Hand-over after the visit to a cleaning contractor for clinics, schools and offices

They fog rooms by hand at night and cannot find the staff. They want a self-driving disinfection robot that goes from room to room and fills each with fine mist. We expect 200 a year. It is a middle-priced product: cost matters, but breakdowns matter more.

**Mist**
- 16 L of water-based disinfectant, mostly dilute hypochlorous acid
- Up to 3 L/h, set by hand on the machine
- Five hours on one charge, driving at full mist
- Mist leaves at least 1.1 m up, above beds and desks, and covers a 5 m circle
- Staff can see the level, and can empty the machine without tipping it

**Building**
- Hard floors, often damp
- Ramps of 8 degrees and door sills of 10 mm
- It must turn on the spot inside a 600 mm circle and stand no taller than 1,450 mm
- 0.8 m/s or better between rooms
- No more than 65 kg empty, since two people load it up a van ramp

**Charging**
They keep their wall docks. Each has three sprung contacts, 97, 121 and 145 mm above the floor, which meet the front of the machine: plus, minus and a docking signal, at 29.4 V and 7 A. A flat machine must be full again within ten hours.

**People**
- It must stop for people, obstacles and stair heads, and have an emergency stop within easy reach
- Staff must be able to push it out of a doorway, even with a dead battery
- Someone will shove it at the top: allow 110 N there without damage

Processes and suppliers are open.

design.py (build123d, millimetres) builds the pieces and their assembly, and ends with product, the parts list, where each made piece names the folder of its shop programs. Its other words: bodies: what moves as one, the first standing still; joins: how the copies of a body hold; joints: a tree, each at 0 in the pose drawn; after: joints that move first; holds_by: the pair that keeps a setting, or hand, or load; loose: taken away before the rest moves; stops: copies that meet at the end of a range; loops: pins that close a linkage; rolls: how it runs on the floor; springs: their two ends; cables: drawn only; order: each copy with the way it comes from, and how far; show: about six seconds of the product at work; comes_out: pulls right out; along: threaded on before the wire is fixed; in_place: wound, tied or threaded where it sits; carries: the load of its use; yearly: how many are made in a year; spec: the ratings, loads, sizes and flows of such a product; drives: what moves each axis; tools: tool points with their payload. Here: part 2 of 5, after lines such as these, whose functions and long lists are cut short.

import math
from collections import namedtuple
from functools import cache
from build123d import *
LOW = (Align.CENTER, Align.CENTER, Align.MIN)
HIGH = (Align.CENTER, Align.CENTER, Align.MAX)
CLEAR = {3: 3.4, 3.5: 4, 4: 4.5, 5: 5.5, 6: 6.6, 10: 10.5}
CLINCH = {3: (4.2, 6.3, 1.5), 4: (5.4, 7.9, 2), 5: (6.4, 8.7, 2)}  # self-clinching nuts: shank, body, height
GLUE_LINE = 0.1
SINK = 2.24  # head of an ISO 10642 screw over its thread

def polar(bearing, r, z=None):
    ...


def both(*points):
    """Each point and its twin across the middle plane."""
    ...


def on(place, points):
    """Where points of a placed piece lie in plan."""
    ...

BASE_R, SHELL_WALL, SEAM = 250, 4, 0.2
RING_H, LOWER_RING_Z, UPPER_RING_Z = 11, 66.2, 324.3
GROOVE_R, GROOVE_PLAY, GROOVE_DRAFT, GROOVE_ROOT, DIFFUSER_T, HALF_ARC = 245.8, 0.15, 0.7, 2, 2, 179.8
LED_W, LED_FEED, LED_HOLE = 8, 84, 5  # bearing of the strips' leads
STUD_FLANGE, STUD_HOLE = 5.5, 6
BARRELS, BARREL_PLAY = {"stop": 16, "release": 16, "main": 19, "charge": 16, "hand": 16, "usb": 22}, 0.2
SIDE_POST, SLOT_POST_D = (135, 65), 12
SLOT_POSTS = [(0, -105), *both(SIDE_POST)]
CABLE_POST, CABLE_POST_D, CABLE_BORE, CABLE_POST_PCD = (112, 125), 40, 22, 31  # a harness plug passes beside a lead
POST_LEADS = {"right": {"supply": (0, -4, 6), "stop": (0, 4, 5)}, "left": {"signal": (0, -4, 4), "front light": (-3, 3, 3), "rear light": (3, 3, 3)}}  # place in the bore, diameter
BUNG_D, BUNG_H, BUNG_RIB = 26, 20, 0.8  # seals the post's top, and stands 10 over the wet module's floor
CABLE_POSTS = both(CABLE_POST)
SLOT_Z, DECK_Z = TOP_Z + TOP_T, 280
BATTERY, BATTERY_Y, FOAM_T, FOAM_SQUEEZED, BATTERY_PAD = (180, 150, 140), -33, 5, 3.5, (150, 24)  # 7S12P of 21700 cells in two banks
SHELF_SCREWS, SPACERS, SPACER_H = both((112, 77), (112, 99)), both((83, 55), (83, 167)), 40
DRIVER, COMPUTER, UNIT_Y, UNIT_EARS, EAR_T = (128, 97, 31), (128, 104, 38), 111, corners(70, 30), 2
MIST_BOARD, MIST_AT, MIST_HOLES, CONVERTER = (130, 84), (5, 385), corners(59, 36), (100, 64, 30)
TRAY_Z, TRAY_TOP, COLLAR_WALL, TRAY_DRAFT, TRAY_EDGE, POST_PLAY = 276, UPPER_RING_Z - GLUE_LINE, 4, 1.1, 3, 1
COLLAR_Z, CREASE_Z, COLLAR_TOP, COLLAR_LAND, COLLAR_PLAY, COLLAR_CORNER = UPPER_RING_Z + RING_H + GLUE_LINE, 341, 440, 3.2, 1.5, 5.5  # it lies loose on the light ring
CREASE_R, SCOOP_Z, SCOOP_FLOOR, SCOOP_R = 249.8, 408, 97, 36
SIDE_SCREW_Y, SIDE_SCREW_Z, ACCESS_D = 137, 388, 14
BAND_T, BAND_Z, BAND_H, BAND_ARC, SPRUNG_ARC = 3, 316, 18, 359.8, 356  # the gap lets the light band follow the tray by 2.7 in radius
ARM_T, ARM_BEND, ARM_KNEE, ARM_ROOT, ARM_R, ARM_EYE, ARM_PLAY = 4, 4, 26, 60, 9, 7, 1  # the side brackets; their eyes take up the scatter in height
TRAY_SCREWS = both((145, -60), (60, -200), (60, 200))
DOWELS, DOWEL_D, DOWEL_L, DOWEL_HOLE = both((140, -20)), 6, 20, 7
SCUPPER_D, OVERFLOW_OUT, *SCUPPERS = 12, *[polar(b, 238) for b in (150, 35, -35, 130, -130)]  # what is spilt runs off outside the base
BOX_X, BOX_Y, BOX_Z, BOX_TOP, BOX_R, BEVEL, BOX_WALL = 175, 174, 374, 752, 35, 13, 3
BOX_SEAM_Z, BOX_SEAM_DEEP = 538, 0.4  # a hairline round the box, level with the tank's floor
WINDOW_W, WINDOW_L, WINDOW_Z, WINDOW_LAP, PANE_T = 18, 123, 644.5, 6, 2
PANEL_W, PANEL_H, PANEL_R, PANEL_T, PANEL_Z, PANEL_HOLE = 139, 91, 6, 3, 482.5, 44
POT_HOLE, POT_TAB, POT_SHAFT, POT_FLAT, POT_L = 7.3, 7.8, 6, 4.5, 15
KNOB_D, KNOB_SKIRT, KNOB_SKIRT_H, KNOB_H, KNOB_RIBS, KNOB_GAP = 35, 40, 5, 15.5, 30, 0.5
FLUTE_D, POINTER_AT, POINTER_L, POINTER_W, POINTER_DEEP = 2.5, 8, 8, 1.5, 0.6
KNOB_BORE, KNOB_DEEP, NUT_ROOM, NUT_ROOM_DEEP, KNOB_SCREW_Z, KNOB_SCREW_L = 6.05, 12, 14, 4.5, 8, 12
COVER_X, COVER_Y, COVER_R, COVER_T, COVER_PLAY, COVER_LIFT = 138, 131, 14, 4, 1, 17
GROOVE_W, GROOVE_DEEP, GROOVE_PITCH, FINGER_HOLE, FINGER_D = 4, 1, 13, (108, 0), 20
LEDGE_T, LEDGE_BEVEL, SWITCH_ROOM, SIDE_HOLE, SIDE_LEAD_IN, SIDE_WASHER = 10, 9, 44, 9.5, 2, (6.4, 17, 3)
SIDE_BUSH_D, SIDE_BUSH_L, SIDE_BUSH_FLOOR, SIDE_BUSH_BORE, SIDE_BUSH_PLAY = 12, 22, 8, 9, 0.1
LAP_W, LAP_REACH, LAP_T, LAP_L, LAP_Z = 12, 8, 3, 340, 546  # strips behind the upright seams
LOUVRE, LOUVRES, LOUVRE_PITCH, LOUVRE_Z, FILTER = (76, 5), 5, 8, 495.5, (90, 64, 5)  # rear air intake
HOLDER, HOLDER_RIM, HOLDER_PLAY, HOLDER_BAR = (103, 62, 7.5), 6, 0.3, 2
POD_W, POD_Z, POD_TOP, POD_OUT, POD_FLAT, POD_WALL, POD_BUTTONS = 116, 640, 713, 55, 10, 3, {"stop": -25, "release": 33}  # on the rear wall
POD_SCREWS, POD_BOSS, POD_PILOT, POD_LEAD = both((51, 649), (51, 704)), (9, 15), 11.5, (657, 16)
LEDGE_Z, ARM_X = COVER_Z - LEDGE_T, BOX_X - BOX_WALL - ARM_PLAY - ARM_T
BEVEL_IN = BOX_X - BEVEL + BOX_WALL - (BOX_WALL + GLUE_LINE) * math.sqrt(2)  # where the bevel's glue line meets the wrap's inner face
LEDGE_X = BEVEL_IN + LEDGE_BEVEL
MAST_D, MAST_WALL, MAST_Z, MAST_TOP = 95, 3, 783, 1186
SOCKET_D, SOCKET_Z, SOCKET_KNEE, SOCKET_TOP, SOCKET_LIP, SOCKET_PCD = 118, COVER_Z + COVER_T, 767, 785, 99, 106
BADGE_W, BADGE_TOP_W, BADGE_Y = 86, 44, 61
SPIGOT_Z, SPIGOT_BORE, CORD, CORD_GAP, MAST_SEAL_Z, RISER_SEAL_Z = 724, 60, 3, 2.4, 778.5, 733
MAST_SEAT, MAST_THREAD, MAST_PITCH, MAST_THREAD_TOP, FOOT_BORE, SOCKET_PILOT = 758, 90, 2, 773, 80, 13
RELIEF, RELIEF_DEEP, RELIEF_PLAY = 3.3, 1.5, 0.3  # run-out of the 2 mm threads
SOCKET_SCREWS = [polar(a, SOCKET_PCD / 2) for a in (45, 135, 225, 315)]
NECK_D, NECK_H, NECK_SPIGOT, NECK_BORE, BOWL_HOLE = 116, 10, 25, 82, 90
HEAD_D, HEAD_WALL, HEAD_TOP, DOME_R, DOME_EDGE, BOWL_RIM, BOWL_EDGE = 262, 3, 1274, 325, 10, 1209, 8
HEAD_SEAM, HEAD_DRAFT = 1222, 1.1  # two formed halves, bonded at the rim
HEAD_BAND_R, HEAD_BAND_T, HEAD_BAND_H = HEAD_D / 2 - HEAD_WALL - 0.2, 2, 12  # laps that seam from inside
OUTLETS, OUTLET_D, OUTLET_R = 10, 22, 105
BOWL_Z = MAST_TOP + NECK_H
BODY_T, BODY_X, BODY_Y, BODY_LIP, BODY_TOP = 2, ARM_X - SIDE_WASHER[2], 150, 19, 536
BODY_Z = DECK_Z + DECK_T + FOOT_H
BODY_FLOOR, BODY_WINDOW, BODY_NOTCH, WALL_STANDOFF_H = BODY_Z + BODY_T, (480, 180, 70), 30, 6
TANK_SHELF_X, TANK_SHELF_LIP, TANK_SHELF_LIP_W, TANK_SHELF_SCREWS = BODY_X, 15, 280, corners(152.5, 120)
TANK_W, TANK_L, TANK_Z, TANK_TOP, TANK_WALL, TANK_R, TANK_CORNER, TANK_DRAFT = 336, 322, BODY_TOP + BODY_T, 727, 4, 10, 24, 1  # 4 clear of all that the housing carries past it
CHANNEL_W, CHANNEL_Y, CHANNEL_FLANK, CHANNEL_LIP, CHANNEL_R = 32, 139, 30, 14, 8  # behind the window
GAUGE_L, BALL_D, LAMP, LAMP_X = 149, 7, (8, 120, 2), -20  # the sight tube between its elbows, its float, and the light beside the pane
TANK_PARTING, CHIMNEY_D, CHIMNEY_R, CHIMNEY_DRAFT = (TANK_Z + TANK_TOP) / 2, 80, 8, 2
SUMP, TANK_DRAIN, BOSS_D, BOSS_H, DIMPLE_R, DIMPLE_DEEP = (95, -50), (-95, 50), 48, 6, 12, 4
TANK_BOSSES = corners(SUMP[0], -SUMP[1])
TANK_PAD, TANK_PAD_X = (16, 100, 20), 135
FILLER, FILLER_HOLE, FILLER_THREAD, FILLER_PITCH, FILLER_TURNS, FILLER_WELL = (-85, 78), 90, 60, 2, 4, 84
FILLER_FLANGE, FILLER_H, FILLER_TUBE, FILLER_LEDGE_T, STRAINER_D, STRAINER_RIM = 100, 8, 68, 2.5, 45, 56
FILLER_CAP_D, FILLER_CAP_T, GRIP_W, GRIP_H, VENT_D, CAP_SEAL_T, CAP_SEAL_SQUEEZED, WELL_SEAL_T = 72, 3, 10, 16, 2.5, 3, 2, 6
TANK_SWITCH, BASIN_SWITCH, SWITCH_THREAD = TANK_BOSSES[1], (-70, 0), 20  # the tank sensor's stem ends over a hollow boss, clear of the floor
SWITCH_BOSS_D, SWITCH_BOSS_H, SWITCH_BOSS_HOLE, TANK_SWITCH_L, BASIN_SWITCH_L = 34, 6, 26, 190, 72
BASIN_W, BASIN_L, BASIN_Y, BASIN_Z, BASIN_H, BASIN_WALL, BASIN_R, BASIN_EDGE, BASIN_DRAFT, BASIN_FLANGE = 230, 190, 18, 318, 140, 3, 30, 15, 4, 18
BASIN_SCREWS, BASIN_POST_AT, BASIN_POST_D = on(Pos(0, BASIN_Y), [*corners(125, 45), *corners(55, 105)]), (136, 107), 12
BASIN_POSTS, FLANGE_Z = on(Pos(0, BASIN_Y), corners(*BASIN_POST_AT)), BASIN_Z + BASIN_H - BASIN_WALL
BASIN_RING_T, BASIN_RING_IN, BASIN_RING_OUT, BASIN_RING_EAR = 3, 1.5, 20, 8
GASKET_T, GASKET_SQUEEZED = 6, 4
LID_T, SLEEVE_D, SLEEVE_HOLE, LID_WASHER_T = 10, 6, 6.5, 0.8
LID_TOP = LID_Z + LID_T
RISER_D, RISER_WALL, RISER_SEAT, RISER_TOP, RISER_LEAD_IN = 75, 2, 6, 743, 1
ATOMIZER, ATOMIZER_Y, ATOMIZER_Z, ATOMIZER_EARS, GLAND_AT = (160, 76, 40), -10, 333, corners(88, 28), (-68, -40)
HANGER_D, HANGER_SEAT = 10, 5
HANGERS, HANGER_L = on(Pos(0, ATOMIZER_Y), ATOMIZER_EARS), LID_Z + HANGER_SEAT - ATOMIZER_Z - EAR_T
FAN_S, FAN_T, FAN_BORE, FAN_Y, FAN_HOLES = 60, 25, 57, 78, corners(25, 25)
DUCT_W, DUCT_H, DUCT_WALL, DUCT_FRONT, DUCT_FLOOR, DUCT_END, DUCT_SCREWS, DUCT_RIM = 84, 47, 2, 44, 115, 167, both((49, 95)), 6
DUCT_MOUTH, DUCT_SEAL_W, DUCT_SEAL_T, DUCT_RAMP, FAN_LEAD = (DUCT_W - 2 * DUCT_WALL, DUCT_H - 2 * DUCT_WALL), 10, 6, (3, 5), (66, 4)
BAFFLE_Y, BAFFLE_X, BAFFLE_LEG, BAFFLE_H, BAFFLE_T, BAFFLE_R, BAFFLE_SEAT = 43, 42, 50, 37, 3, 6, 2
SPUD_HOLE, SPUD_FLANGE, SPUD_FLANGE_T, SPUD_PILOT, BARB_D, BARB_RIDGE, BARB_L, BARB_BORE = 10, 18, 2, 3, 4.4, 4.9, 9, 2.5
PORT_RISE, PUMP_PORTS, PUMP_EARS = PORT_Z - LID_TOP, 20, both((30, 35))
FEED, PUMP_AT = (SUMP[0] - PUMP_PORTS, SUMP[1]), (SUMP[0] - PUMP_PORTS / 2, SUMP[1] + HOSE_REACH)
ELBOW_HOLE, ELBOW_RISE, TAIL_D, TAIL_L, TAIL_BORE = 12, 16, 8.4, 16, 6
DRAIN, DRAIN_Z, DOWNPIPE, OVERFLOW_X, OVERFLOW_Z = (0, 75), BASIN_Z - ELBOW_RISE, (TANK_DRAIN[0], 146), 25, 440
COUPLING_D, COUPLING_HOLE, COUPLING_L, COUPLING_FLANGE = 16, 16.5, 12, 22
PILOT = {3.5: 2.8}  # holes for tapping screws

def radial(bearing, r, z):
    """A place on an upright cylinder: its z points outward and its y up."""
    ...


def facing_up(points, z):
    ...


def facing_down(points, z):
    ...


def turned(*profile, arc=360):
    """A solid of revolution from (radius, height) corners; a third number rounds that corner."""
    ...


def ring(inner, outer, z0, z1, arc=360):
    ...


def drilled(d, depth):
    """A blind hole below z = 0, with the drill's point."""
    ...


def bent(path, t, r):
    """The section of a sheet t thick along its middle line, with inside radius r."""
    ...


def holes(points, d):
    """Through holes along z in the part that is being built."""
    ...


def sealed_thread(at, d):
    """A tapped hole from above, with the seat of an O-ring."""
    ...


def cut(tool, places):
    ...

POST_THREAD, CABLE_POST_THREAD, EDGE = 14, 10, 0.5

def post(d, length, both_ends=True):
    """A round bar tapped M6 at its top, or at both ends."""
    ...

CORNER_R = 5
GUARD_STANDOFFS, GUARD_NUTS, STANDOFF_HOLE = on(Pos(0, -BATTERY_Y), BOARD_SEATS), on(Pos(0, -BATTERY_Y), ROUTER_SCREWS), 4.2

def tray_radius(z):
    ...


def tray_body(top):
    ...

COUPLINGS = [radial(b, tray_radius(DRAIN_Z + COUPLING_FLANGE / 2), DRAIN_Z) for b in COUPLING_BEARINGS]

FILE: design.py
@cache
def make_collar_tray():
    with BuildPart() as tray:
        add(tray_body(TRAY_TOP))
        add(turned((0, DECK_Z), (tray_radius(DECK_Z) - COLLAR_WALL, DECK_Z, 1), (BASE_R - COLLAR_WALL, TRAY_TOP), (0, TRAY_TOP)), mode=Mode.SUBTRACT)
        holes(SLOT_POSTS, SLOT_POST_D + POST_PLAY)
        holes(CABLE_POSTS, CABLE_POST_D + POST_PLAY)
        holes(TRAY_SCREWS, CLEAR[4])
        holes([OVERFLOW_OUT, *SCUPPERS], SCUPPER_D)
        with Locations(*COUPLINGS):
            Cylinder(COUPLING_HOLE / 2, 4 * COLLAR_WALL, mode=Mode.SUBTRACT)
    return tray.part


BAND_FEEDS, BAND_FEED_Z = (-LED_FEED, LED_FEED - 180), UPPER_RING_Z + RING_H / 2 - BAND_Z


@cache
def make_light_band():
    """An open ring that springs out against the tray's rim, where it is bonded. It carries the upper light ring."""
    with BuildPart() as band:
        add(ring(GROOVE_R - BAND_T, GROOVE_R, 0, BAND_H, SPRUNG_ARC), rotation=(0, 0, 90))
        with Locations(*[radial(b, GROOVE_R, BAND_FEED_Z) for b in BAND_FEEDS]):
            Cylinder(LED_HOLE / 2, 4 * BAND_T, mode=Mode.SUBTRACT)
    return band.part


def box_outline(grow):
    """The housing in plan, anticlockwise."""
    x, y, cheek = BOX_X + grow, BOX_Y + grow, BEVEL + 0.6 * grow
    return [(x, cheek - y), (x, y - cheek), (x - cheek, y), (cheek - x, y), (-x, y - cheek), (-x, cheek - y), (cheek - x, -y), (x - cheek, -y)]


def collar_opening():
    with BuildSketch() as opening:
        Polygon(*box_outline(COLLAR_PLAY), align=None)
        fillet(opening.vertices(), COLLAR_CORNER)
    return opening.sketch


@cache
def collar_body(inset):
    """A round band that blends into the housing's eight sides; with inset, the room inside its wall."""
    top, r, z = [Vector(p) for p in box_outline(COLLAR_LAND - 0.9 * inset)], CREASE_R - inset, CREASE_Z - 0.2 * inset
    crease, rim = [], []
    for a, b in zip(top, top[1:] + top[:1]):
        middle = (a + b) / 2
        lean = math.hypot(1, (r - middle.length) / (COLLAR_TOP - z)) - 1  # the wall is thicker in plan where it leans
        crease.append(Edge.make_three_point_arc(*[p.normalized() * r for p in (a, middle, b)]))
        rim.append(Edge.make_three_point_arc(a, middle - middle.normalized() * inset * lean, b) if inset and lean > 0.1 else Edge.make_line(a, b))
    with BuildPart() as body:
        add(Solid.make_loft([Pos(0, 0, z) * Wire(crease), Pos(0, 0, COLLAR_TOP) * Wire(rim)], ruled=True))
        with Locations((0, 0, z)):
            Cone(BASE_R - inset, r, z - COLLAR_Z + inset, align=HIGH)
    return body.part


@cache
def scoop_body(inset):
    with BuildPart() as scoop:
        with BuildSketch(Plane.XZ.offset(BOX_Y - 14)) as section:
            with BuildLine():
                Line((0, SCOOP_Z), (SCOOP_FLOOR, SCOOP_Z))
                end = JernArc((SCOOP_FLOOR, SCOOP_Z), (1, 0), SCOOP_R, 68)
                flank = PolarLine(end @ 1, 30, 68)
                Polyline(flank @ 1, (0, (flank @ 1).Y), (0, SCOOP_Z))
            make_face()
            mirror(about=Plane.YZ)
            if inset:
                offset(amount=inset)
        extrude(amount=BASE_R)
    return scoop.part


SIDE_BUSHES = [Pos(s * (ARM_X + ARM_T), y, SIDE_SCREW_Z) * Rot(0, s * 90, 0) for s in (1, -1) for y in (-SIDE_SCREW_Y, SIDE_SCREW_Y)]


@cache
def make_collar():
    """The housing centres it, and the four side bushes pin it; with these out it lifts off."""
    with BuildPart() as room:
        add(collar_body(COLLAR_WALL))
        add(scoop_body(COLLAR_WALL), mode=Mode.SUBTRACT)
    with BuildPart() as collar:
        add(collar_body(0))
        add(scoop_body(0), mode=Mode.SUBTRACT)
        add(room.part, mode=Mode.SUBTRACT)
        with BuildSketch(Plane.XY.offset(COLLAR_Z)):
            add(collar_opening())
        extrude(amount=BASE_R, mode=Mode.SUBTRACT)
        with Locations(*SIDE_BUSHES):
            Cylinder(ACCESS_D / 2, 70, mode=Mode.SUBTRACT)
    return collar.part


SIDE_SPIGOT_R, SIDE_SHOULDER = (SIDE_HOLE - SIDE_BUSH_PLAY) / 2, ARM_PLAY + BOX_WALL + SIDE_BUSH_PLAY
SIDE_BUSH_NOSE = [(SIDE_SPIGOT_R - EDGE / 2, 0), (SIDE_SPIGOT_R, 2 * EDGE), (SIDE_SPIGOT_R, SIDE_SHOULDER), (SIDE_BUSH_D / 2, SIDE_SHOULDER)]


@cache
def make_side_bush():
    """The side screw clamps it on the bracket, metal to metal; its spigot carries the side panel, which takes none of the screw's pull."""
    return turned((CLEAR[5] / 2, 0), *SIDE_BUSH_NOSE, (SIDE_BUSH_D / 2, SIDE_BUSH_L - EDGE), (SIDE_BUSH_D / 2 - EDGE, SIDE_BUSH_L), (SIDE_BUSH_BORE / 2, SIDE_BUSH_L),
                  (SIDE_BUSH_BORE / 2, SIDE_BUSH_FLOOR), (CLEAR[5] / 2, SIDE_BUSH_FLOOR))


# ---------------------------------------------------------------- housing
WRAP_X, WRAP_Y, WRAP_Z = BOX_X - BEVEL - GLUE_LINE, BOX_Y - BOX_WALL / 2, BOX_TOP - BOX_WALL / 2
WRAP_PATH = [(-WRAP_Y, BOX_Z), (-WRAP_Y, WRAP_Z), (WRAP_Y, WRAP_Z), (WRAP_Y, BOX_Z)]
LOUVRE_ROWS = [LOUVRE_Z + (k - (LOUVRES - 1) / 2) * LOUVRE_PITCH for k in range(LOUVRES)]
POD_HOLES = [(POD_SCREWS, CLEAR[3.5]), ([(POD_BUTTONS["stop"], POD_LEAD[0])], POD_LEAD[1])]


@cache
def box_seam():
    """The V groove round the housing, level with the tank's foot."""
    with BuildPart() as groove:
        with Locations((0, 0, BOX_SEAM_Z)):
            Box(3 * BOX_X, 3 * BOX_Y, 4 * BOX_SEAM_DEEP)
        with BuildSketch(Plane.XY.offset(BOX_SEAM_Z)):
            Polygon(*box_outline(-BOX_SEAM_DEEP), align=None)
        extrude(amount=2 * BOX_SEAM_DEEP, both=True, taper=-45, mode=Mode.SUBTRACT)
    return groove.part


@cache
def make_housing_wrap():
    """Front, top and rear of the housing in one sheet."""
    with BuildPart() as wrap:
        with BuildSketch(Plane.YZ):
            add(bent(WRAP_PATH, BOX_WALL, BOX_R - BOX_WALL))
        extrude(amount=WRAP_X, both=True)
        with BuildSketch(Plane.XY.offset(BOX_TOP)):
            RectangleRounded(2 * COVER_X, 2 * COVER_Y, COVER_R)
        extrude(amount=-BOX_WALL, mode=Mode.SUBTRACT)
        with BuildSketch(Plane.XZ.offset(BOX_Y)):
            with Locations((0, WINDOW_Z)):
                SlotOverall(WINDOW_L, WINDOW_W, rotation=90)
            with Locations((0, PANEL_Z)):
                Circle(PANEL_HOLE / 2)
        extrude(amount=-BOX_WALL, mode=Mode.SUBTRACT)
        with BuildSketch(Plane.XZ.offset(-BOX_Y)):
            with Locations(*[(0, z) for z in LOUVRE_ROWS]):
                SlotOverall(*LOUVRE)
            for points, d in POD_HOLES:
                with Locations(*points):
                    Circle(d / 2)
        extrude(amount=BOX_WALL, mode=Mode.SUBTRACT)
        add(box_seam(), mode=Mode.SUBTRACT)
    return wrap.part


@cache
def side_body(inset, past=0):
    """The bevelled end of the housing, or the room inside its wall. It runs on below the trim line."""
    foot = BOX_Z - 2 * BOX_R
    with BuildPart() as body:
        for x in (BOX_X - BEVEL - past, BOX_X - inset):
            shrink = x - (BOX_X - BEVEL) + inset * math.sqrt(2)
            with BuildSketch(Plane.YZ.offset(x)):
                with Locations((0, (BOX_TOP + foot) / 2)):
                    RectangleRounded(2 * (BOX_Y - shrink), BOX_TOP - foot - 2 * shrink, BOX_R - shrink)
        loft()
    return body.part


SIDE_HOLES = [Pos(BOX_X, y, SIDE_SCREW_Z) * Rot(0, 90, 0) for y in (-SIDE_SCREW_Y, SIDE_SCREW_Y)]
LEAD_IN_Y, LEAD_IN_OFF = SIDE_SCREW_Y + ARM_R + 6, 0.5


@cache
def make_side_panel():
    with BuildPart() as panel:
        add(side_body(0))
        add(side_body(BOX_WALL, 1), mode=Mode.SUBTRACT)
        split(bisect_by=Plane.XY.offset(BOX_Z))
        add(box_seam(), mode=Mode.SUBTRACT)
        with Locations(*SIDE_HOLES):
            Cylinder(SIDE_HOLE / 2, 4 * BOX_WALL, mode=Mode.SUBTRACT)
        with BuildSketch(Plane.YZ.offset(BOX_X - BOX_WALL)):  # leads the panel over the side bracket
            with Locations((0, BOX_Z - LEAD_IN_OFF)):
                SlotCenterToCenter(2 * LEAD_IN_Y, 2 * (SIDE_LEAD_IN + LEAD_IN_OFF))
        extrude(amount=SIDE_LEAD_IN + LEAD_IN_OFF / 2, taper=45, mode=Mode.SUBTRACT)
    return panel.part


LAP_KNEE = (BEVEL_IN + GLUE_LINE, BOX_Y - BOX_WALL - GLUE_LINE)
LAP_SECTION = [(-LAP_W, 0), (-LAP_W, -LAP_T), (-LAP_T * math.tan(math.radians(22.5)), -LAP_T), (LAP_REACH - LAP_T / math.sqrt(2), -LAP_REACH - LAP_T / math.sqrt(2)),
               (LAP_REACH, -LAP_REACH), (0, 0)]


@cache
def make_seam_strip():
    """An angle of 135 degrees, bonded behind the seam of wrap and side panel; it locates the panel."""
    with BuildPart() as lap:
        with BuildSketch():
            Polygon(*LAP_SECTION, align=None)
        extrude(amount=LAP_L / 2, both=True)
    return lap.part


LEDGE_HOLES = [([(0, 0)], RISER_D + 2), ([FILLER], FILLER_WELL), ([TANK_SWITCH], SWITCH_ROOM), (both(FINGER_HOLE), FINGER_D + 6)]
LEDGE_Y = BOX_Y - BOX_R


@cache
def make_ledge():
    """Bonded under the top and to both side panels, whose seams it laps. It carries the covers and the mast."""
    with BuildPart() as ledge:
        Box(2 * LEDGE_X, 2 * LEDGE_Y, LEDGE_T, align=LOW)
        chamfer(ledge.edges().group_by(Axis.Z)[-1].filter_by(Axis.Y), LEDGE_BEVEL)
        for points, d in LEDGE_HOLES:
            holes(points, d)
        holes(SOCKET_SCREWS, CLEAR[3.5])
    return ledge.part


POD_SLOPE = POD_OUT - POD_FLAT
POD_SECTION = [(BOX_Y + POD_OUT - (POD_TOP - POD_SLOPE - POD_Z), POD_Z), (BOX_Y + POD_OUT, POD_TOP - POD_SLOPE), (BOX_Y + POD_FLAT, POD_TOP)]
POD_FACE = Pos(0, BOX_Y + POD_FLAT + POD_SLOPE / 2, POD_TOP - POD_SLOPE / 2) * Rot(-45, 0, 0)
POD = {name: POD_FACE * Pos(x, 0) for name, x in POD_BUTTONS.items()}
POD_SEATS = [Pos(x, BOX_Y, z) * Rot(90, 0, 0) for x, z in POD_SCREWS]


def pod_body(inset):
    """The pod's outside, or the room inside its wall; both run on into the housing."""
    with BuildPart() as body:
        with BuildSketch(Plane.YZ) as section:
            Polygon((BODY_Y, POD_Z), *POD_SECTION, (BODY_Y, POD_TOP), align=None)
            fillet(section.vertices().filter_by_position(Axis.X, BOX_Y, BASE_R), POD_WALL + 2)
            if inset:
                offset(amount=-inset)
        extrude(amount=POD_W / 2 - inset, both=True)
    return body.part


@cache
def make_stop_pod():
    """Its sloping face is the stop button's yellow ground, within reach from above and from both sides."""
    with BuildPart() as pod:
        add(pod_body(0))
        add(pod_body(POD_WALL), mode=Mode.SUBTRACT)
        split(bisect_by=Plane.XZ.offset(-BOX_Y), keep=Keep.BOTTOM)
        with Locations(*POD_SEATS):
            Cylinder(POD_BOSS[0] / 2, POD_BOSS[1], align=HIGH)
        cut(drilled(PILOT[3.5], POD_PILOT), POD_SEATS)
        for name, place in POD.items():
            with Locations(place):
                Cylinder((BARRELS[name] + BARREL_PLAY) / 2, 4 * POD_WALL, mode=Mode.SUBTRACT)
    return pod.part


@cache
def make_filter_holder():
    """Bonded over the louvres; the pad is pulled out of its open top. z points outward."""
    with BuildPart() as holder:
        with BuildSketch():
            RectangleRounded(*HOLDER[:2], CORNER_R)
        extrude(amount=HOLDER[2])
        with Locations((0, HOLDER_RIM - HOLDER[1] / 2)):
            Box(FILTER[0] + 2 * HOLDER_PLAY, HOLDER[1], FILTER[2] + HOLDER_PLAY, align=(Align.CENTER, Align.MIN, Align.MIN), mode=Mode.SUBTRACT)
        with BuildSketch(), GridLocations(DUCT_MOUTH[0] / 4, 0, 4, 1):
            RectangleRounded(DUCT_MOUTH[0] / 4 - HOLDER_BAR, DUCT_MOUTH[1], 2)
        extrude(amount=HOLDER[2], mode=Mode.SUBTRACT)
    return holder.part


def plinth_outline(grow):
    with BuildSketch() as plinth:
        Circle(SOCKET_D / 2 + grow)
        RectangleRounded(BADGE_W + 2 * grow, 2 * (BADGE_Y + grow), 3.5 + grow)
    return plinth.sketch

@cache
def make_plinth():
    """Fills the top between the covers, under socket and badge."""
    with BuildPart() as plinth:
        extrude(plinth_outline(0), COVER_T)
        holes([(0, 0)], 2 * SPIGOT_R + 0.6)
        holes(SOCKET_SCREWS, CLEAR[3.5])
    return plinth.part


def cover_outline():
    with BuildSketch() as cover:
        RectangleRounded(2 * (COVER_X - COVER_PLAY), 2 * (COVER_Y - COVER_PLAY), COVER_R - COVER_PLAY)
        add(plinth_outline(COVER_PLAY), mode=Mode.SUBTRACT)
        with Locations((SEAM, 0)):
            Rectangle(2 * COVER_X, 3 * COVER_Y, align=(Align.MIN, Align.CENTER), mode=Mode.INTERSECT)
    return cover.sketch


GROOVES = [k * GROOVE_PITCH for k in range(-7, 15)]


@cache
def make_top_cover():
    with BuildPart() as cover:
        extrude(cover_outline(), COVER_T)
        with Locations(*[Rot(0, 0, 45) * Pos(u, 0, COVER_T) for u in GROOVES]):
            Box(GROOVE_W, 4 * COVER_X, GROOVE_DEEP, align=HIGH, mode=Mode.SUBTRACT)
        holes([FINGER_HOLE], FINGER_D)  # for a finger
    return cover.part


@cache
def make_level_window():
    """Smoke-grey, passing a quarter of the light: it looks dark until the lamp behind it is on."""
    with BuildPart() as pane:
        with BuildSketch():
            SlotOverall(WINDOW_L + 2 * WINDOW_LAP, WINDOW_W + 2 * WINDOW_LAP, rotation=90)
        extrude(amount=PANE_T)
    return pane.part


@cache
def make_control_panel():
    with BuildPart() as panel:
        with BuildSketch():
            RectangleRounded(PANEL_W, PANEL_H, PANEL_R)
        extrude(amount=PANEL_T)
        holes([(0, 0)], POT_HOLE)
        holes([(POT_TAB, 0)], 3)
    return panel.part


KNOB_PROFILE = [(KNOB_D / 2, KNOB_H, 1.5), (KNOB_D / 2, KNOB_SKIRT_H), (KNOB_SKIRT / 2, KNOB_SKIRT_H, 1), (KNOB_SKIRT / 2, 0)]
KNOB_FLUTES = [polar(360 * (k + 0.5) / KNOB_RIBS, KNOB_SKIRT / 2 + 0.5) for k in range(KNOB_RIBS)]
KNOB_SCREW = radial(0, POT_FLAT - POT_SHAFT / 2 + KNOB_SCREW_L, KNOB_SCREW_Z)


@cache
def make_knob():
    with BuildPart() as knob:
        add(turned((0, KNOB_H), *KNOB_PROFILE, (0, 0)))
        holes(KNOB_FLUTES, FLUTE_D)
        with BuildSketch(Plane.XY.offset(KNOB_H)):
            with Locations((POINTER_AT, 0)):
                SlotCenterToCenter(POINTER_L, POINTER_W)
        extrude(amount=-POINTER_DEEP, mode=Mode.SUBTRACT)
        with Locations(Rot(180, 0, 0)):
            CounterBoreHole(KNOB_BORE / 2, NUT_ROOM / 2, NUT_ROOM_DEEP, KNOB_DEEP)
        with Locations(radial(0, 0, KNOB_SCREW_Z)):
            Cylinder(1.5, KNOB_D, align=LOW, mode=Mode.SUBTRACT)
    return knob.part


@cache
def pad(width, length, t):
    with BuildPart() as foam:
        with BuildSketch():
            RectangleRounded(width, length, 3)
        extrude(amount=t)
    return foam.part


def make_battery_pad():
    return pad(*BATTERY_PAD, FOAM_T)


def make_tank_pad():
    return pad(*TANK_PAD)


def make_air_filter():
    return pad(*FILTER)


# ---------------------------------------------------------------- mast and head
SOCKET_BORE, SPIGOT_R, SEAL_HALF = MAST_D / 2 + 0.1, RISER_D / 2 - RISER_WALL - 0.3, 0.7 * CORD
RISER_SEAL_R, MAST_SEAL_R, FUNNEL_R = RISER_D / 2 - RISER_WALL - CORD_GAP, SOCKET_BORE - CORD_GAP, FOOT_BORE / 2 + 1
SOCKET_FOOT = [(SPIGOT_R - 1, SPIGOT_Z), (SPIGOT_R, SPIGOT_Z + 2), (SPIGOT_R, SOCKET_Z), (SOCKET_D / 2, SOCKET_Z)]
SOCKET_CONE = [(SOCKET_LIP / 2, SOCKET_TOP), (SOCKET_D / 2, SOCKET_KNEE)]


def socket_cup(r):
    """The socket's inside from the top, with its thread at the radius r."""
    return [(SOCKET_BORE + 1, SOCKET_TOP), (SOCKET_BORE, SOCKET_TOP - 3), (SOCKET_BORE, MAST_THREAD_TOP), (r, MAST_THREAD_TOP), (r, MAST_SEAT), (FUNNEL_R, MAST_SEAT),
            (SPIGOT_BORE / 2, SOCKET_Z + 1)]


@cache
def make_mast_socket():
    """The mast screws into it; its funnel leads condensate back into the riser."""
    with BuildPart() as socket:
        add(turned(*SOCKET_FOOT, *SOCKET_CONE[::-1], *socket_cup(MAST_THREAD / 2), (SPIGOT_BORE / 2, SPIGOT_Z)))
        add(ring(RISER_SEAL_R, SPIGOT_R, RISER_SEAL_Z - SEAL_HALF, RISER_SEAL_Z + SEAL_HALF), mode=Mode.SUBTRACT)
        add(ring(FUNNEL_R, MAST_THREAD / 2 + RELIEF_PLAY, MAST_SEAT, MAST_SEAT + RELIEF), mode=Mode.SUBTRACT)
        cut(drilled(PILOT[3.5], SOCKET_PILOT), facing_down(SOCKET_SCREWS, SOCKET_Z))
    return socket.part


@cache
def make_badge():
    with BuildPart() as badge:
        with BuildSketch(Plane.XZ):
            Polygon((-BADGE_W / 2, SOCKET_Z), (BADGE_W / 2, SOCKET_Z), (BADGE_W / 2, SOCKET_KNEE), (BADGE_TOP_W / 2, SOCKET_TOP - 1),
                    (-BADGE_TOP_W / 2, SOCKET_TOP - 1), (-BADGE_W / 2, SOCKET_KNEE), align=None)
        extrude(amount=BADGE_Y)
        extrude(plinth_outline(0), SOCKET_TOP, mode=Mode.INTERSECT)
        add(turned((0, SOCKET_Z), SOCKET_FOOT[-1], *SOCKET_CONE[::-1], (0, SOCKET_TOP)), mode=Mode.SUBTRACT)
    return badge.part


@cache
def make_mast():
    return ring(MAST_D / 2 - MAST_WALL, MAST_D / 2, 0, MAST_TOP - MAST_Z)


NECK_PLUG, NECK_PILOT, NECK_EDGE = MAST_D / 2 - MAST_WALL - 0.1, BOWL_HOLE / 2 - 0.1, 3
NECK_PROFILE = [(NECK_BORE / 2, -NECK_SPIGOT), (NECK_PLUG - 1, -NECK_SPIGOT), (NECK_PLUG, 1 - NECK_SPIGOT), (NECK_PLUG, 0), (NECK_D / 2, 0, NECK_EDGE),
                (NECK_D / 2, NECK_H, NECK_EDGE), (NECK_PILOT, NECK_H), (NECK_PILOT, NECK_H + HEAD_WALL), (NECK_BORE / 2, NECK_H + HEAD_WALL)]


FOOT_LAND, FOOT_TOP = MAST_THREAD_TOP + 1, MAST_Z + NECK_SPIGOT
FOOT_THREAD = [(MAST_THREAD / 2 - 1, MAST_SEAT), (MAST_THREAD / 2, MAST_SEAT + 1), (MAST_THREAD / 2, FOOT_LAND), (MAST_D / 2, FOOT_LAND)]
FOOT_PLUG = [(NECK_PLUG - 1, FOOT_TOP), (NECK_PLUG, FOOT_TOP - 1), (NECK_PLUG, MAST_Z), (MAST_D / 2, MAST_Z)]
FOOT_FUNNEL = [(NECK_PLUG - 2, FOOT_TOP), (FOOT_BORE / 2, FOOT_TOP - 6)]


@cache
def make_mast_foot():
    """Bonded into the mast. Its O-ring seals, and keeps the thread from shaking loose."""
    with BuildPart() as foot:
        add(turned((FOOT_BORE / 2, MAST_SEAT), *FOOT_THREAD, *FOOT_PLUG[::-1], *FOOT_FUNNEL))
        add(ring(MAST_THREAD / 2 - RELIEF_DEEP, MAST_D / 2, FOOT_LAND - RELIEF, FOOT_LAND), mode=Mode.SUBTRACT)
        add(ring(MAST_SEAL_R, MAST_D / 2, MAST_SEAL_Z - SEAL_HALF, MAST_SEAL_Z + SEAL_HALF), mode=Mode.SUBTRACT)
    return foot.part


@cache
def make_head_neck():
    return turned(*NECK_PROFILE)


@cache
def bowl_body(inset, past=0):
    r, slope = HEAD_D / 2, math.atan2(BOWL_RIM - BOWL_Z, (HEAD_D - NECK_D) / 2)
    rim, lean = BOWL_RIM + inset / math.cos(slope) - inset * math.tan(slope), math.tan(math.radians(HEAD_DRAFT))
    return turned((0, BOWL_Z + inset), (NECK_D / 2 - inset * math.tan(slope / 2), BOWL_Z + inset), (r - inset - lean * (HEAD_SEAM - rim), rim, BOWL_EDGE - inset),
                  (r - inset + lean * past, HEAD_SEAM + past), (0, HEAD_SEAM + past))


@cache
def make_head_bowl():
    with BuildPart() as bowl:
        add(bowl_body(0, -GLUE_LINE))
        add(bowl_body(HEAD_WALL, 1), mode=Mode.SUBTRACT)
        holes([(0, 0)], BOWL_HOLE)
    return bowl.part


@cache
def dome_body(inset, past=0):
    lean, r, centre = math.tan(math.radians(HEAD_DRAFT)), HEAD_D / 2 - inset, HEAD_TOP - DOME_R
    with BuildPart() as dome:
        with BuildSketch(Plane.XZ) as section:
            Polygon((0, HEAD_SEAM - past), (r + past * lean, HEAD_SEAM - past), (r - (HEAD_TOP - HEAD_SEAM) * lean, HEAD_TOP), (0, HEAD_TOP), align=None)
            with Locations((0, centre)):
                Circle(DOME_R - inset, mode=Mode.INTERSECT)
            fillet(section.vertices().sort_by_distance((r, HEAD_TOP, 0))[0], DOME_EDGE - inset)
        revolve(axis=Axis.Z)
    return dome.part


OUTLET_PLACES = [Pos(0, 0, HEAD_TOP - DOME_R) * Rot(0, 0, 360 * k / OUTLETS) * Rot(math.degrees(math.asin(OUTLET_R / DOME_R)), 0, 0) * Pos(0, 0, DOME_R) for k in range(OUTLETS)]


@cache
def make_head_dome():
    with BuildPart() as dome:
        add(dome_body(0, -GLUE_LINE))
        add(dome_body(HEAD_WALL, 1), mode=Mode.SUBTRACT)
        with Locations(*OUTLET_PLACES):
            Cylinder(OUTLET_D / 2, 4 * HEAD_WALL, mode=Mode.SUBTRACT)
    return dome.part


@cache
def make_head_band():
    return ring(HEAD_BAND_R - HEAD_BAND_T, HEAD_BAND_R, 0, HEAD_BAND_H, BAND_ARC)


# ---------------------------------------------------------------- wet module
WALL_X, LIP_Z = BODY_X - BODY_T / 2, BODY_TOP - BODY_T / 2
BODY_PATH = [(BODY_LIP - BODY_X, LIP_Z), (-WALL_X, LIP_Z), (-WALL_X, BODY_Z + BODY_T / 2), (WALL_X, BODY_Z + BODY_T / 2), (WALL_X, LIP_Z), (BODY_X - BODY_LIP, LIP_Z)]
MIST_PLACE = Location(Plane((WALL_STANDOFF_H - BODY_X, *MIST_AT), (0, 1, 0), (1, 0, 0)))
CONVERTER_PLACE = Location(Plane((BODY_X - WALL_STANDOFF_H, *MIST_AT), (0, -1, 0), (-1, 0, 0)))
MIST_SEATS = on(Pos(MIST_AT), MIST_HOLES)
WALL_NUTS = both((SIDE_SCREW_Y, SIDE_SCREW_Z))
FLOOR_HOLES = [(BASIN_POSTS, CLEAR[6]), (DOWELS, DOWEL_HOLE)]


def wall_openings():
    """Window and holes of a wall of the body frame, in y and z."""
    with BuildSketch() as openings:
        with Locations((0, BODY_WINDOW[0])):
            RectangleRounded(*BODY_WINDOW[1:], 8)
        for points, d in ((WALL_NUTS, CLINCH[5][0]), (MIST_SEATS, STANDOFF_HOLE)):
            with Locations(*points):
                Circle(d / 2)
    return openings.sketch


def floor_notches():
    """Open to the rear, so that the frame drops past the leads from the cable posts."""
    with BuildSketch() as notches:
        with Locations(*[(x, y + BODY_NOTCH) for x, y in CABLE_POSTS]):
            SlotCenterToCenter(2 * BODY_NOTCH, BODY_NOTCH, rotation=90)
    return notches.sketch


@cache
def make_body_frame():
    with BuildPart() as frame:
        with BuildSketch(Plane.XZ):
            add(bent(BODY_PATH, BODY_T, BODY_T))
        extrude(amount=BODY_Y, both=True)
        with BuildSketch(Plane.YZ):
            add(wall_openings())
        extrude(amount=BOX_X, both=True, mode=Mode.SUBTRACT)
        extrude(floor_notches(), BODY_FLOOR, mode=Mode.SUBTRACT)
        for points, d in FLOOR_HOLES:
            holes(points, d)
        with Locations(*facing_up(TANK_SHELF_SCREWS, BODY_TOP)):
            Cylinder(CLINCH[4][0] / 2, 4 * BODY_T, mode=Mode.SUBTRACT)
    return frame.part


SHELF_LIP_Y = BODY_Y + 8
TANK_SHELF_PATH = [(-SHELF_LIP_Y, -TANK_SHELF_LIP), (-SHELF_LIP_Y, BODY_T / 2), (SHELF_LIP_Y, BODY_T / 2), (SHELF_LIP_Y, -TANK_SHELF_LIP)]
TANK_SHELF_HOLES = [([(0, 0)], CHIMNEY_D), (TANK_BOSSES, BOSS_D + 2), (TANK_SHELF_SCREWS, CLEAR[4])]


@cache
def make_tank_shelf():
    with BuildPart() as shelf:
        with BuildSketch(Plane.YZ):
            add(bent(TANK_SHELF_PATH, BODY_T, BODY_T))
        extrude(amount=TANK_SHELF_LIP_W / 2, both=True)
        with BuildSketch():
            RectangleRounded(2 * TANK_SHELF_X, 2 * BODY_Y, CORNER_R)
        extrude(amount=BODY_T)
        for points, d in TANK_SHELF_HOLES:
            holes(points, d)
    return shelf.part


def tank_outline(inset):
    """In plan, at the parting. The channel in front takes the sight tube."""
    x, y = TANK_W / 2, TANK_L / 2
    mouth = CHANNEL_W / 2 + (y - CHANNEL_Y) * math.tan(math.radians(CHANNEL_FLANK))
    half = [(CHANNEL_W / 2, -CHANNEL_Y, CHANNEL_R), (mouth, -y, CHANNEL_LIP), (x, -y, TANK_CORNER), (x, y, TANK_CORNER)]
    with BuildSketch() as outline:
        Polygon(*[p[:2] for p in half], *[(-u, v) for u, v, r in half[::-1]], align=None)
        for u, v, r in both(*half):
            fillet(outline.vertices().sort_by_distance((u, v, 0))[0], r)
        if inset:
            offset(amount=-inset)
    return outline.sketch


# The sight tube's elbows, square to the channel's drafted floor, their tails toward each other
GAUGE_ELBOWS = [radial(0, CHANNEL_Y, TANK_PARTING) * Rot(0, 0, turn) * Rot(TANK_DRAFT, 0, 0) * Pos(0, -GAUGE_L / 2) for turn in (0, 180)]


@cache
def tank_body(inset):
    """The tank's outside, or the 17 L inside its wall, drafted both ways from the parting. Four bosses locate it; two are sumps."""
    low, high, boss = TANK_Z + inset, TANK_TOP - inset, BOSS_D / 2 - inset * math.tan(math.radians(22.5))
    waist, edge = CHIMNEY_D / 2 + inset, CHIMNEY_R - inset
    mouth = waist + (high - TANK_PARTING) * math.tan(math.radians(CHIMNEY_DRAFT))
    with BuildPart() as tank:
        with BuildSketch(Plane.XY.offset(TANK_PARTING)):
            add(tank_outline(inset))
        extrude(amount=high - TANK_PARTING, both=True, taper=TANK_DRAFT)
        fillet(tank.edges().group_by(Axis.Z)[0] + tank.edges().group_by(Axis.Z)[-1], TANK_R - inset)
        add(turned((0, low - 1), (CHIMNEY_D, low - 1), (CHIMNEY_D, low), (mouth, low, edge), (waist, TANK_PARTING), (mouth, high, edge), (CHIMNEY_D, high),
                   (CHIMNEY_D, high + 1), (0, high + 1)), mode=Mode.SUBTRACT)
        with Locations(*facing_up(TANK_BOSSES, low)):
            Cone(boss - BOSS_H, boss, BOSS_H, align=HIGH)
        with Locations(*facing_up(TANK_SHELF_SCREWS, TANK_Z + DIMPLE_DEEP - DIMPLE_R)):  # room for the shelf's screws
            Sphere(DIMPLE_R + inset, rotation=(0, 0, 90), mode=Mode.SUBTRACT)
    return tank.part


@cache
def make_tank():
    with BuildPart() as tank:
        add(tank_body(0))
        add(tank_body(TANK_WALL), mode=Mode.SUBTRACT)
        for at, z, d in ((FILLER, TANK_TOP, FILLER_HOLE), (TANK_SWITCH, TANK_TOP, SWITCH_BOSS_HOLE), (SUMP, TANK_Z - BOSS_H, SPUD_HOLE),
                         (TANK_DRAIN, TANK_Z - BOSS_H, ELBOW_HOLE)):
            with Locations((*at, z)):
                Cylinder(d / 2, 3 * TANK_WALL, mode=Mode.SUBTRACT)
        with Locations(*GAUGE_ELBOWS):
            Cylinder(ELBOW_HOLE / 2, 3 * TANK_WALL, mode=Mode.SUBTRACT)
    return tank.part


RELIEF_R, FILLER_PILOT, STRAINER_SEAT = FILLER_THREAD / 2 - RELIEF_DEEP, FILLER_HOLE / 2 - 0.1, STRAINER_D / 2 + 0.5
PLUG_END = -RELIEF - FILLER_TURNS * FILLER_PITCH
FILLER_RUN_OUT = PLUG_END + CAP_SEAL_SQUEEZED + FILLER_PITCH / 2  # the plug's tip stands in the relief, so that the cap stops on its seal
FILLER_LEDGE, FILLER_LEAD_IN = PLUG_END + CAP_SEAL_SQUEEZED - RELIEF, RELIEF - CAP_SEAL_SQUEEZED
FILLER_END = FILLER_LEDGE - FILLER_LEDGE_T


@cache
def make_filler_neck():
    """A well, sealed to the ledge, whose floor at z = 0 drains into the tank. The tank holds 16 L when the liquid reaches the neck."""
    r, relief = FILLER_THREAD / 2, FILLER_THREAD / 2 + RELIEF_PLAY
    return turned((STRAINER_SEAT, FILLER_END), (FILLER_TUBE / 2, FILLER_END), (FILLER_TUBE / 2, -TANK_WALL), (FILLER_PILOT, -TANK_WALL), (FILLER_PILOT, 0), (FILLER_FLANGE / 2, 0),
                  (FILLER_FLANGE / 2, FILLER_H), (FILLER_WELL / 2, FILLER_H), (FILLER_WELL / 2, 0), (r + FILLER_LEAD_IN, 0), (r, -FILLER_LEAD_IN), (r, FILLER_RUN_OUT),
                  (relief, FILLER_RUN_OUT), (relief, FILLER_LEDGE), (STRAINER_SEAT, FILLER_LEDGE))


@cache
def make_filler_cap():
    """A plug with a grip bar; z = 0 is the underside of its flange. A small hole lets air follow the liquid."""
    r, thread, top = FILLER_CAP_D / 2, FILLER_THREAD / 2, FILLER_CAP_T + GRIP_H
    with BuildPart() as cap:
        add(turned((VENT_D / 2, PLUG_END), (thread - 1, PLUG_END), (thread, PLUG_END + 1), (thread, -RELIEF), (RELIEF_R, -RELIEF), (RELIEF_R, 0), (r, 0), (r, top - 1),
                   (r - 1, top), (VENT_D / 2, top)))
        with Locations(*both(((GRIP_W + r) / 2, 0, FILLER_CAP_T))):
            Box(r, 2 * r, GRIP_H, align=LOW, mode=Mode.SUBTRACT)
    return cap.part


@cache
def make_filler_seal():
    """Closed-cell polyethylene foam, captive behind the cap's thread; the flange squeezes it by a third."""
    return ring(RELIEF_R, FILLER_CAP_D / 2, 0, CAP_SEAL_T)


@cache
def make_well_seal():
    """Closed-cell foam under the ledge; the well's rim squeezes it by a third."""
    return ring(FILLER_WELL / 2, FILLER_FLANGE / 2, 0, WELL_SEAL_T)


SWITCH_BOSS_FIT = SWITCH_BOSS_HOLE / 2 - 0.05


@cache
def make_switch_boss():
    """Spin-welded into the tank's top at z = 0, where the wall alone is too thin for a thread."""
    with BuildPart() as boss:
        add(turned((0, -TANK_WALL), (SWITCH_BOSS_FIT, -TANK_WALL), (SWITCH_BOSS_FIT, 0), (SWITCH_BOSS_D / 2, 0), (SWITCH_BOSS_D / 2, SWITCH_BOSS_H), (0, SWITCH_BOSS_H)))
        sealed_thread((0, 0, SWITCH_BOSS_H), SWITCH_THREAD)
    return boss.part


SPUD_TIP, SPUD_FIT = SPUD_FLANGE_T + BARB_L, SPUD_HOLE / 2 - 0.05
SPUD_PROFILE = [(BARB_BORE / 2, -SPUD_PILOT), (SPUD_FIT, -SPUD_PILOT), (SPUD_FIT, 0), (SPUD_FLANGE / 2, 0), (SPUD_FLANGE / 2, SPUD_FLANGE_T), (BARB_D / 2, SPUD_FLANGE_T),
                (BARB_D / 2, SPUD_TIP - 4), (BARB_RIDGE / 2, SPUD_TIP - 4), (BARB_RIDGE / 2, SPUD_TIP - 3.5), (BARB_D / 2 - 0.1, SPUD_TIP), (BARB_BORE / 2, SPUD_TIP)]


@cache
def make_hose_spud():
    """Spin-welded in its hole at z = 0; the barb takes a 4 mm hose."""
    return turned(*SPUD_PROFILE)


def rim_outline(grow):
    with BuildSketch() as rim:
        with Locations((0, BASIN_Y)):
            RectangleRounded(BASIN_W + 2 * grow, BASIN_L + 2 * grow, BASIN_R + grow)
    return rim.sketch


@cache
def basin_body(inset, flange=BASIN_FLANGE):
    """All that lies above the basin's outer face, or above its inner one, up to 10 over the rim."""
    deep = BASIN_H - BASIN_WALL
    with BuildPart() as body:
        for z, grow in ((inset, -deep * math.tan(math.radians(BASIN_DRAFT))), (deep + inset, 0)):
            with BuildSketch(Plane.XY.offset(z)):
                add(rim_outline(grow - inset * (1 - math.tan(math.radians(BASIN_DRAFT)))))
        loft()
        fillet(body.edges().group_by(Axis.Z)[0], BASIN_EDGE - inset)
        with BuildSketch(Plane.XY.offset(deep + inset)):
            add(rim_outline(flange + inset))
        extrude(amount=10)
        fillet(body.faces().filter_by(Plane.XY).sort_by(Axis.Z)[1].inner_wires()[0].edges(), 1 + inset)
    return body.part


OVERFLOW = Pos(OVERFLOW_X, BASIN_Y + BASIN_L / 2 - (FLANGE_Z - OVERFLOW_Z) * math.tan(math.radians(BASIN_DRAFT)), OVERFLOW_Z) * Rot(-90 - BASIN_DRAFT, 0, 0)
OVERFLOW_SEAT = Pos(0, 0, -BASIN_Z) * OVERFLOW  # behind the baffle, where the air is still dry


@cache
def make_basin():
    with BuildPart() as basin:
        add(basin_body(0))
        add(basin_body(BASIN_WALL), mode=Mode.SUBTRACT)
        holes([DRAIN], ELBOW_HOLE)
        holes(BASIN_SCREWS, SLEEVE_HOLE)
        with Locations(OVERFLOW_SEAT):
            Cylinder(ELBOW_HOLE / 2, 4 * BASIN_WALL, mode=Mode.SUBTRACT)
    return basin.part


def ring_outline():
    with BuildSketch() as outline:
        add(rim_outline(BASIN_RING_OUT))
        with Locations((0, BASIN_Y)), GridLocations(0, 2 * BASIN_POST_AT[1], 1, 2):
            SlotCenterToCenter(2 * BASIN_POST_AT[0], 2 * BASIN_RING_EAR)
        add(rim_outline(BASIN_RING_IN), mode=Mode.SUBTRACT)
    return outline.sketch


BASIN_RING_HOLES = [(BASIN_POSTS, CLEAR[6]), (BASIN_SCREWS, CLINCH[4][0])]


@cache
def make_basin_ring():
    """Carries the basin by its flange and takes the lid's screws; the basin stays in it when the lid is lifted."""
    with BuildPart() as backing:
        extrude(ring_outline(), BASIN_RING_T)
        for points, d in BASIN_RING_HOLES:
            holes(points, d)
    return backing.part


@cache
def make_basin_gasket():
    """Closed-cell polyethylene foam: about 130 N at each screw closes it down to the sleeves."""
    with BuildPart() as gasket:
        with BuildSketch():
            add(rim_outline(BASIN_FLANGE))
            add(rim_outline(1), mode=Mode.SUBTRACT)
        extrude(amount=GASKET_T)
        holes(BASIN_SCREWS, SLEEVE_D)
    return gasket.part


FAN_SCREWS, PUMP_SCREWS = on(Pos(0, FAN_Y), FAN_HOLES), on(Pos(PUMP_AT), PUMP_EARS)
LID_PILOTS = FAN_SCREWS + PUMP_SCREWS + DUCT_SCREWS
RISER_FIT, HANGER_FIT, GLAND_THREAD, LID_PILOT = RISER_D + 0.4, HANGER_D + 0.2, 12, 8.2
LID_THREADS = [(BASIN_SWITCH, SWITCH_THREAD), (GLAND_AT, GLAND_THREAD)]
BAFFLE_PATH = [(-BAFFLE_X, BAFFLE_Y + BAFFLE_LEG), (-BAFFLE_X, BAFFLE_Y), (BAFFLE_X, BAFFLE_Y), (BAFFLE_X, BAFFLE_Y + BAFFLE_LEG)]


def baffle_groove():
    with BuildSketch() as groove:
        with BuildLine():
            FilletPolyline(*BAFFLE_PATH, radius=BAFFLE_R + BAFFLE_T / 2)
            offset(amount=BAFFLE_T / 2 + GLUE_LINE)
        make_face()
    return groove.sketch


@cache
def make_basin_lid():
    with BuildPart() as lid:
        extrude(rim_outline(BASIN_FLANGE), LID_T)
        with Locations((0, 0, LID_T)):
            CounterBoreHole(RISER_D / 2 - RISER_WALL, RISER_FIT / 2, RISER_SEAT)
        holes([(0, FAN_Y)], FAN_BORE)
        holes([FEED], SPUD_HOLE)
        for at, d in LID_THREADS:
            sealed_thread((*at, LID_T), d)
        holes(BASIN_SCREWS, SLEEVE_HOLE)
        cut(drilled(PILOT[3.5], LID_PILOT), facing_up(LID_PILOTS, LID_T))  # blind, so that no fog gets out
        with Locations(*HANGERS):
            Cylinder(HANGER_FIT / 2, HANGER_SEAT, align=LOW, mode=Mode.SUBTRACT)
        extrude(baffle_groove(), BAFFLE_SEAT, dir=(0, 0, 1), mode=Mode.SUBTRACT)
    return lid.part


@cache
def make_baffle():
    """Makes the fan's air sweep the liquid before it reaches the riser."""
    with BuildPart() as baffle:
        extrude(bent(BAFFLE_PATH, BAFFLE_T, BAFFLE_R), BAFFLE_H, dir=(0, 0, 1))
    return baffle.part


def mouth_outline(grow):
    with BuildSketch() as mouth:
        RectangleRounded(DUCT_MOUTH[0] + 2 * grow, DUCT_MOUTH[1] + 2 * grow, max(grow, 1))
    return mouth.sketch


def duct_rim():
    with BuildSketch() as rim:
        add(mouth_outline(DUCT_SEAL_W))
        add(mouth_outline(0), mode=Mode.SUBTRACT)
    return rim.sketch


@cache
def make_fan_duct():
    """Stands on the lid at z = 0 and joins the fan to the louvres: neither room air nor fog that sinks back passes the mist board."""
    along = (Align.CENTER, Align.MIN, Align.MIN)
    with BuildPart() as duct:
        with Locations((0, DUCT_FRONT)):
            Box(DUCT_W, DUCT_END - DUCT_FRONT, DUCT_H, align=along)
        fillet(duct.edges().group_by(Axis.Z)[-1].filter_by_position(Axis.Y, 0, DUCT_END - 1), DUCT_WALL)
        with BuildSketch():
            with Locations((0, DUCT_SCREWS[0][1])):
                SlotCenterToCenter(2 * DUCT_SCREWS[0][0], 2 * DUCT_RIM)
        extrude(amount=EAR_T)
        for back, grow in ((0, 0), DUCT_RAMP, (DUCT_RAMP[0] + DUCT_WALL, DUCT_RAMP[1])):  # the flange's ramp leads the seal on
            with BuildSketch(Plane.XZ.offset(back - DUCT_END)), Locations((0, DUCT_H / 2)):
                add(mouth_outline(DUCT_SEAL_W + grow))
        loft(ruled=True)
        with Locations((0, DUCT_FRONT + DUCT_WALL)):
            Box(DUCT_MOUTH[0], DUCT_FLOOR - DUCT_FRONT - DUCT_WALL, DUCT_H - DUCT_WALL, align=along, mode=Mode.SUBTRACT)
        with Locations((0, DUCT_FLOOR, DUCT_WALL)):
            Box(DUCT_MOUTH[0], DUCT_END, DUCT_MOUTH[1], align=along, mode=Mode.SUBTRACT)
        with BuildSketch(Plane.XZ.offset(-DUCT_END)), Locations((0, DUCT_H / 2)):
            add(mouth_outline(DUCT_WALL))
        extrude(amount=DUCT_WALL - EDGE, taper=45, mode=Mode.SUBTRACT)
        holes(DUCT_SCREWS, CLEAR[3.5])
        with Locations((-DUCT_W / 2, FAN_LEAD[0])):
            Box(4 * DUCT_WALL, FAN_LEAD[1], FAN_LEAD[1], align=LOW, mode=Mode.SUBTRACT)
    return duct.part


@cache
def make_duct_seal():
    """Skinned foam inside the housing's rear wall; it rides up the duct's ramp, and is squeezed by a third."""
    with BuildPart() as seal:
        extrude(duct_rim(), DUCT_SEAL_T)
    return seal.part


RISER_L = RISER_TOP - LID_TOP + RISER_SEAT


@cache
def make_riser():
    r, bore = RISER_D / 2, RISER_D / 2 - RISER_WALL
    return turned((bore, 0), (r, 0), (r, RISER_L), (bore + RISER_LEAD_IN, RISER_L), (bore, RISER_L - RISER_LEAD_IN))


HANGER_PILOT, BASIN_POST_L = 14, FLANGE_Z - BASIN_RING_T - BODY_FLOOR


@cache
def make_hanger():
    with BuildPart() as hanger:
        Cylinder(HANGER_D / 2, HANGER_L, align=LOW)
        chamfer(hanger.edges().filter_by(GeomType.CIRCLE), EDGE)
        cut(drilled(PILOT[3.5], HANGER_PILOT), facing_down([(0, 0)], 0))
    return hanger.part


def make_basin_post():
    return post(BASIN_POST_D, BASIN_POST_L)


# ---------------------------------------------------------------- bought: fasteners
BUTTON_HEAD = {3: 5.7, 4: 7.6, 5: 9.5, 6: 10.5}
KEY = {3: 2, 4: 2.5, 5: 3, 6: 4}


def socket_screw(d, key, top, *profile):
    with BuildPart() as screw:
        add(turned(*profile))
        with BuildSketch(Plane.XY.offset(top)):
            RegularPolygon(key / 2, 6, major_radius=False)
        extrude(amount=-0.35 * d, mode=Mode.SUBTRACT)
    return screw.part


@cache
def button_screw(d, length):
    r, head, high = d / 2, BUTTON_HEAD[d] / 2, 0.55 * d
    return socket_screw(d, KEY[d], high, (0, -length), (0.8 * r, -length), (r, 0.1 * d - length), (r, 0), (head, 0), (head, 0.15 * high), (0.8 * head, 0.65 * high), (0.45 * head, high), (0, high))

@cache
def sunk_screw(d, length):
    r, head = d / 2, SINK * d / 2
    return socket_screw(d, KEY[d], 0, (0, -length), (0.8 * r, -length), (r, 0.1 * d - length), (r, r - head), (head, 0), (0, 0))


@cache
def cap_screw(d, length):
    r, head = d / 2, 0.85 * d
    return socket_screw(d, 0.8 * d, d, (0, -length), (0.76 * r, -length), (r, 0.12 * d - length), (r, 0), (head, 0), (head, 0.9 * d), (0.9 * head, d), (0, d))


@cache
def make_dowel():
    with BuildPart() as dowel:
        Cylinder(DOWEL_D / 2, DOWEL_L, align=LOW)
        chamfer(dowel.edges().filter_by(GeomType.CIRCLE), 0.6)
    return dowel.part


@cache
def set_screw(d, length):
    return socket_screw(d, d / 2, 0, (0, -length), (0.35 * d, -length), (d / 2, 0.15 * d - length), (d / 2, 0), (0, 0))


@cache
def tapping_screw(d, length):
    r, head = d / 2, 0.95 * d
    with BuildPart() as screw:
        add(turned((0, -length), (0.2 * r, -length), (r, 0.8 * d - length), (r, 0), (head, 0), (head, 0.83 * d, 0.35 * d), (0, 0.83 * d)))
        with Locations((0, 0, 0.83 * d)), PolarLocations(0, 2, 0, 180):
            Box(d, 0.2 * d, 0.4 * d, align=HIGH, mode=Mode.SUBTRACT)
    return screw.part


@cache
def hexagon(flats, z0, z1, bore=0):
    with BuildPart() as prism:
        with BuildSketch(Plane.XY.offset(z0)):
            RegularPolygon(flats / 2, 6, major_radius=False)
            if bore:
                Circle(bore / 2, mode=Mode.SUBTRACT)
        extrude(amount=z1 - z0)
    return prism.part


def joined(*solids):
    with BuildPart() as unit:
        for solid in solids:
            add(solid)
    return unit.part


@cache
def lock_nut(d, flats, high, crown):
    return joined(hexagon(flats, 0, high, d), turned((d / 2, high), (0.47 * flats, high), (0.4 * flats, crown), (d / 2, crown)))


@cache
def make_deck_stud():
    return turned((0, 0), (2.5, 0), (2.5, 15.4), (1.9, 16), (0, 16))


@cache
def clinch_nut(d):
    shank, body, high = CLINCH[d]
    return turned((d / 2, -0.9), (shank / 2, -0.9), (shank / 2, 0), (body / 2, 0), (body / 2, high), (d / 2, high))


@cache
def standoff(high):
    return ring(1.5, STANDOFF_HOLE / 2, 0, high)


@cache
def make_shelf_spacer():
    with BuildPart() as spacer:
        add(hexagon(7, 0, SPACER_H))
        Cylinder(2, 6, align=HIGH)
        with Locations((0, 0, SPACER_H)):
            Hole(2, 10)
    return spacer.part


@cache
def rubber_foot(d, high):
    return turned((0, 0), (d / 2, 0), (0.42 * d, -high), (0, -high))


@cache
def o_ring(bore, cord):
    with BuildPart() as seal:
        Torus((bore + cord) / 2, cord / 2)
    return seal.part


@cache
def make_strip_stud():
    return turned((0, 0), (STUD_FLANGE / 2, 0), (STUD_FLANGE / 2, 0.8), (2, 0.8), (2, 12), (0, 12))


@cache
def make_ring_terminal():
    with BuildPart() as terminal:
        with BuildSketch():
            Circle(4.5)
            Rectangle(9, 4, align=(Align.MIN, Align.CENTER))
            Circle(2.15, mode=Mode.SUBTRACT)
        extrude(amount=0.8)
        with Locations(Pos(12, 0, 2.7) * Rot(0, 90, 0)):
            Cylinder(2.3, 8)
    return terminal.part


BUSH_FIT, BUSH_LIP = CABLE_BORE / 2 + 0.3, CABLE_BORE / 2 + 0.6  # the lip lies inside the screws' heads


@cache
def make_cable_bush():
    """Slit, so that it goes round leads that are already threaded."""
    bore = CABLE_BORE / 2 - 1.5
    return turned((bore, -10), (BUSH_FIT - 0.6, -10), (BUSH_FIT, -9), (BUSH_FIT, 0), (BUSH_LIP, 0), (BUSH_LIP, 1.5), (bore, 1.5, 1), arc=358)


@cache
def cable_bung(side):
    """Slit to each hole; deck and post press on a rib each and squeeze it shut round the leads, and its cap sheds drips."""
    shank, rib = CABLE_BORE / 2 - 0.3, CABLE_BORE / 2 + BUNG_RIB
    ribs = [p for z in (-9, -3) for p in ((shank, z - 2), (rib, z), (rib, z + 2), (shank, z + 2.5))]
    with BuildPart() as bung:
        add(turned((0, -12), (shank, -12), *ribs, (shank, 0), (BUSH_LIP, 0), (BUSH_LIP, BUNG_H - 6), (BUNG_D / 2, BUNG_H - 6), (BUNG_D / 2, BUNG_H, 3), (0, BUNG_H)))
        for x, y, d in POST_LEADS[side].values():
            holes([(x, y)], d)
    return bung.part


@cache
def make_gland():
    return joined(ring(3, GLAND_THREAD / 2, -8, 5.5), hexagon(15, 0, 3.5, 6), turned((3, 5.5), (8.35, 5.5), (8.35, 16), (6, 22), (3, 22)))
